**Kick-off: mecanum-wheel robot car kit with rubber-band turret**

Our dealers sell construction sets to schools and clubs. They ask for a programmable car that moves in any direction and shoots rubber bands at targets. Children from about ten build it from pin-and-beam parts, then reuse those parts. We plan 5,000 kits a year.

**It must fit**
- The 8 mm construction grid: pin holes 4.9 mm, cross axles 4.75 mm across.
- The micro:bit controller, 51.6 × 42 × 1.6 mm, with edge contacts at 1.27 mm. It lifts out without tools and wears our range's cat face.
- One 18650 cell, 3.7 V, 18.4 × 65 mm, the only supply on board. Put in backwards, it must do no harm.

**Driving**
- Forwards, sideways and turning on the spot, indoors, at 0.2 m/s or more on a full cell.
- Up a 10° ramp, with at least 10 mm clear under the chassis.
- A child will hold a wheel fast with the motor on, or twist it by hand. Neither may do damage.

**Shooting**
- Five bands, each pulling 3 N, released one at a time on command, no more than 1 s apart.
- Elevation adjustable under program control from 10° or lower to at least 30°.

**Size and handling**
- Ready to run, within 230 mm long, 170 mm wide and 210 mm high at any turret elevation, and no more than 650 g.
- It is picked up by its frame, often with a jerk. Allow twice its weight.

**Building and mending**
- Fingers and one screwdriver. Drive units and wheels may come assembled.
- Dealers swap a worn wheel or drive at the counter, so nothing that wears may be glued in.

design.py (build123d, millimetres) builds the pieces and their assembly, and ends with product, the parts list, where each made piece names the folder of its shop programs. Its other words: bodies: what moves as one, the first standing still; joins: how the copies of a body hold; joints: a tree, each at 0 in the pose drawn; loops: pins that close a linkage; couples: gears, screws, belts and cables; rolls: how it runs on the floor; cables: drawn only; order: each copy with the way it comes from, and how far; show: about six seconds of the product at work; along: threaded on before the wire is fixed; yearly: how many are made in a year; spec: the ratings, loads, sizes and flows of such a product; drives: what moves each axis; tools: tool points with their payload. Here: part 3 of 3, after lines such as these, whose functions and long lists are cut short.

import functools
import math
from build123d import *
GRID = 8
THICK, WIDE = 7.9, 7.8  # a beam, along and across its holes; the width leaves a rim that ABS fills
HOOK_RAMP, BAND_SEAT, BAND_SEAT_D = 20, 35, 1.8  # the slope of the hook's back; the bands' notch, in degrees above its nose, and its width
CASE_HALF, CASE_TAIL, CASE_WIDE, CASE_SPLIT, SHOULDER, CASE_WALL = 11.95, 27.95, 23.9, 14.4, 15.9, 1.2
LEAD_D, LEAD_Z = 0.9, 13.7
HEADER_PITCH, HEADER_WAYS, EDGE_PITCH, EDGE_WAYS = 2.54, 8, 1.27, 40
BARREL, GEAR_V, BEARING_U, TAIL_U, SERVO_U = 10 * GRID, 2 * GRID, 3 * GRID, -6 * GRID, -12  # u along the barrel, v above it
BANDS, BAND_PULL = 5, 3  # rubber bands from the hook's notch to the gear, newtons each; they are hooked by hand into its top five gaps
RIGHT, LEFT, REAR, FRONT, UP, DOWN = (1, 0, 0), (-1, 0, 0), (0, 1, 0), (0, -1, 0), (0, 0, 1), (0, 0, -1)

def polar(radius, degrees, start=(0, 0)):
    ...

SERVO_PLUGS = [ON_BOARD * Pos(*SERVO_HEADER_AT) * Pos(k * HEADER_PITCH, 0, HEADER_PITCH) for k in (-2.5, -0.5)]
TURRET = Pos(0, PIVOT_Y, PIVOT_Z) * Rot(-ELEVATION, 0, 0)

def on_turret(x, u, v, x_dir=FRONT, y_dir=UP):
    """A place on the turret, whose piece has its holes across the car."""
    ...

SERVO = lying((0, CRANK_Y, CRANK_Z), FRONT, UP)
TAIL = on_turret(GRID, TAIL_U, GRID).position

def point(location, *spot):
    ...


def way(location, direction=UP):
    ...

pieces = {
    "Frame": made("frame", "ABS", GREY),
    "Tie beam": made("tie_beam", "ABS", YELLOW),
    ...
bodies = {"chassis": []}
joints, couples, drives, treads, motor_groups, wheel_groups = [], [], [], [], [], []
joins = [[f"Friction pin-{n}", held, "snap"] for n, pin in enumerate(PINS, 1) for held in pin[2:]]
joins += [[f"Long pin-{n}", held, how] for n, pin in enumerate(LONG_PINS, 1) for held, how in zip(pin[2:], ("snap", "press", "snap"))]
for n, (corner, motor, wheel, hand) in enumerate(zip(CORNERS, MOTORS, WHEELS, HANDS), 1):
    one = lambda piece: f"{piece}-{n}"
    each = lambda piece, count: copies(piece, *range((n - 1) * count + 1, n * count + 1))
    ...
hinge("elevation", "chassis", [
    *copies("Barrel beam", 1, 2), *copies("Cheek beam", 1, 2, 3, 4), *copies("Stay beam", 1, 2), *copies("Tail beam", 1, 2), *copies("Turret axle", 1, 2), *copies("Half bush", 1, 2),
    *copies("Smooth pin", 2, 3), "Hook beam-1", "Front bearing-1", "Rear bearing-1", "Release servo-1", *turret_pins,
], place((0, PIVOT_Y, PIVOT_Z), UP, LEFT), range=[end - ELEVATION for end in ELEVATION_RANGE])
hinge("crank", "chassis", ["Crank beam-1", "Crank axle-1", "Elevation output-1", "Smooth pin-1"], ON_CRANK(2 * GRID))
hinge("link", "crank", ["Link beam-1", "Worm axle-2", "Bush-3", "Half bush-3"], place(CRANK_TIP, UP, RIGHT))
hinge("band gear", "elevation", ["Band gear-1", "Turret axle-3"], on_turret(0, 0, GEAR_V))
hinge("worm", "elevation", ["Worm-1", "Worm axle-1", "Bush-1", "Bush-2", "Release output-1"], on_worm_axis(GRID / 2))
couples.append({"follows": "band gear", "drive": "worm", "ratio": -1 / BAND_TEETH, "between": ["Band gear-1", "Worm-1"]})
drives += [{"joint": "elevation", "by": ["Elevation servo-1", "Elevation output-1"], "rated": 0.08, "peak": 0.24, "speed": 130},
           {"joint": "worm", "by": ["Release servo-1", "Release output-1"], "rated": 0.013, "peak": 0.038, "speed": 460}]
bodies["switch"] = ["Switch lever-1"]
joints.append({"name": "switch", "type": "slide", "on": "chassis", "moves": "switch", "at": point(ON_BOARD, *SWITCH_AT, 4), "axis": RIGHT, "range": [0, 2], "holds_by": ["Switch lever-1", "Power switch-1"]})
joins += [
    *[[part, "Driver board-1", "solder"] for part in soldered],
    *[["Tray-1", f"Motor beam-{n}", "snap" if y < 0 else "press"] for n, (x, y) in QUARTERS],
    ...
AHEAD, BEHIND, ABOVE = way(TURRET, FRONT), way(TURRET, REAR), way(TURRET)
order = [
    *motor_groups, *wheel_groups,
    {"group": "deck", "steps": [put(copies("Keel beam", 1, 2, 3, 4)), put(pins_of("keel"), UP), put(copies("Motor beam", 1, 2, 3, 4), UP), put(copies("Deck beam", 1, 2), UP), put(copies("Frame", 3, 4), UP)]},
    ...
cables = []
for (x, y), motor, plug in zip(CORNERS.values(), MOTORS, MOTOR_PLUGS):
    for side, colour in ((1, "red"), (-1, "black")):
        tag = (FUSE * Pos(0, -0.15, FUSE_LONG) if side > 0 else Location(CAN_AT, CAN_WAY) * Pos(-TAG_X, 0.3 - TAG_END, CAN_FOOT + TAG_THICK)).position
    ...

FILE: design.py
for k, colour in ((-1, "brown"), (0, "red"), (1, "orange")):
    first, second = (point(plug, 0, k * HEADER_PITCH, 14) for plug in SERVO_PLUGS)
    cables += [
        {"d": LEAD_D, "finish": f"{colour} plastic", "through": [
            ["chassis", point(SERVO, CASE_TAIL, 6, k), FRONT], ["chassis", [-8 - k, 33, 78], (-0.3, -1, 0.5)], ["chassis", [second[0] - k, 19, 82], FRONT], ["chassis", second, DOWN]]},
        {"d": LEAD_D, "finish": f"{colour} plastic", "through": [
            ["elevation", point(TURRET, -6 + k, 17, -GRID), way(TURRET, DOWN)], ["chassis", [-8 + k, 60, 82], FRONT], ["chassis", [-13 + k, 40, 87], (-0.3, -1, 0.2)],
            ["chassis", [first[0] + k, 21, 88], FRONT], ["chassis", first, DOWN]]}]

product = {
    "name": "Mecanum wheel kit car with rubber-band turret",
    "yearly": 5000,
    "pieces": pieces,
    "bodies": bodies,
    "joins": joins,
    "joints": joints,
    "couples": couples,
    "loops": [{"between": ["link", "elevation"], "at": list(TAIL), "axis": RIGHT}],
    "rolls": {"along": FRONT, "wheels": treads},  # with its wheels at opposite speeds it also runs sideways and turns on the spot
    "drives": drives,
    "tools": [{"on": "Hook beam-1", "at": point(on_turret(0, BARREL + GRID, 3 * GRID)), "payload_kg": 0.005}],
    "cables": cables,
    "order": order,
    "show": [
        {"move": {"roll": 200}, "seconds": 1.4},
        {"move": {"elevation": 17}, "seconds": 1},
        {"move": {"worm": 720}, "seconds": 2.3, "steady": True},
        {"move": {"elevation": -12}, "seconds": 1},
        {"move": {"roll": 0, "elevation": 0}, "seconds": 1.4},
    ],
    "spec": {
        "grams": 500, "volts": 3.7,
        "loads": [{"on": "Hook beam-1", "newtons": BANDS * BAND_PULL, "way": BEHIND, "at": point(on_turret(0, *polar((WIDE - BAND_SEAT_D) / 2 + 0.1, BAND_SEAT, (BARREL + GRID, 3 * GRID))))}],
    },
}
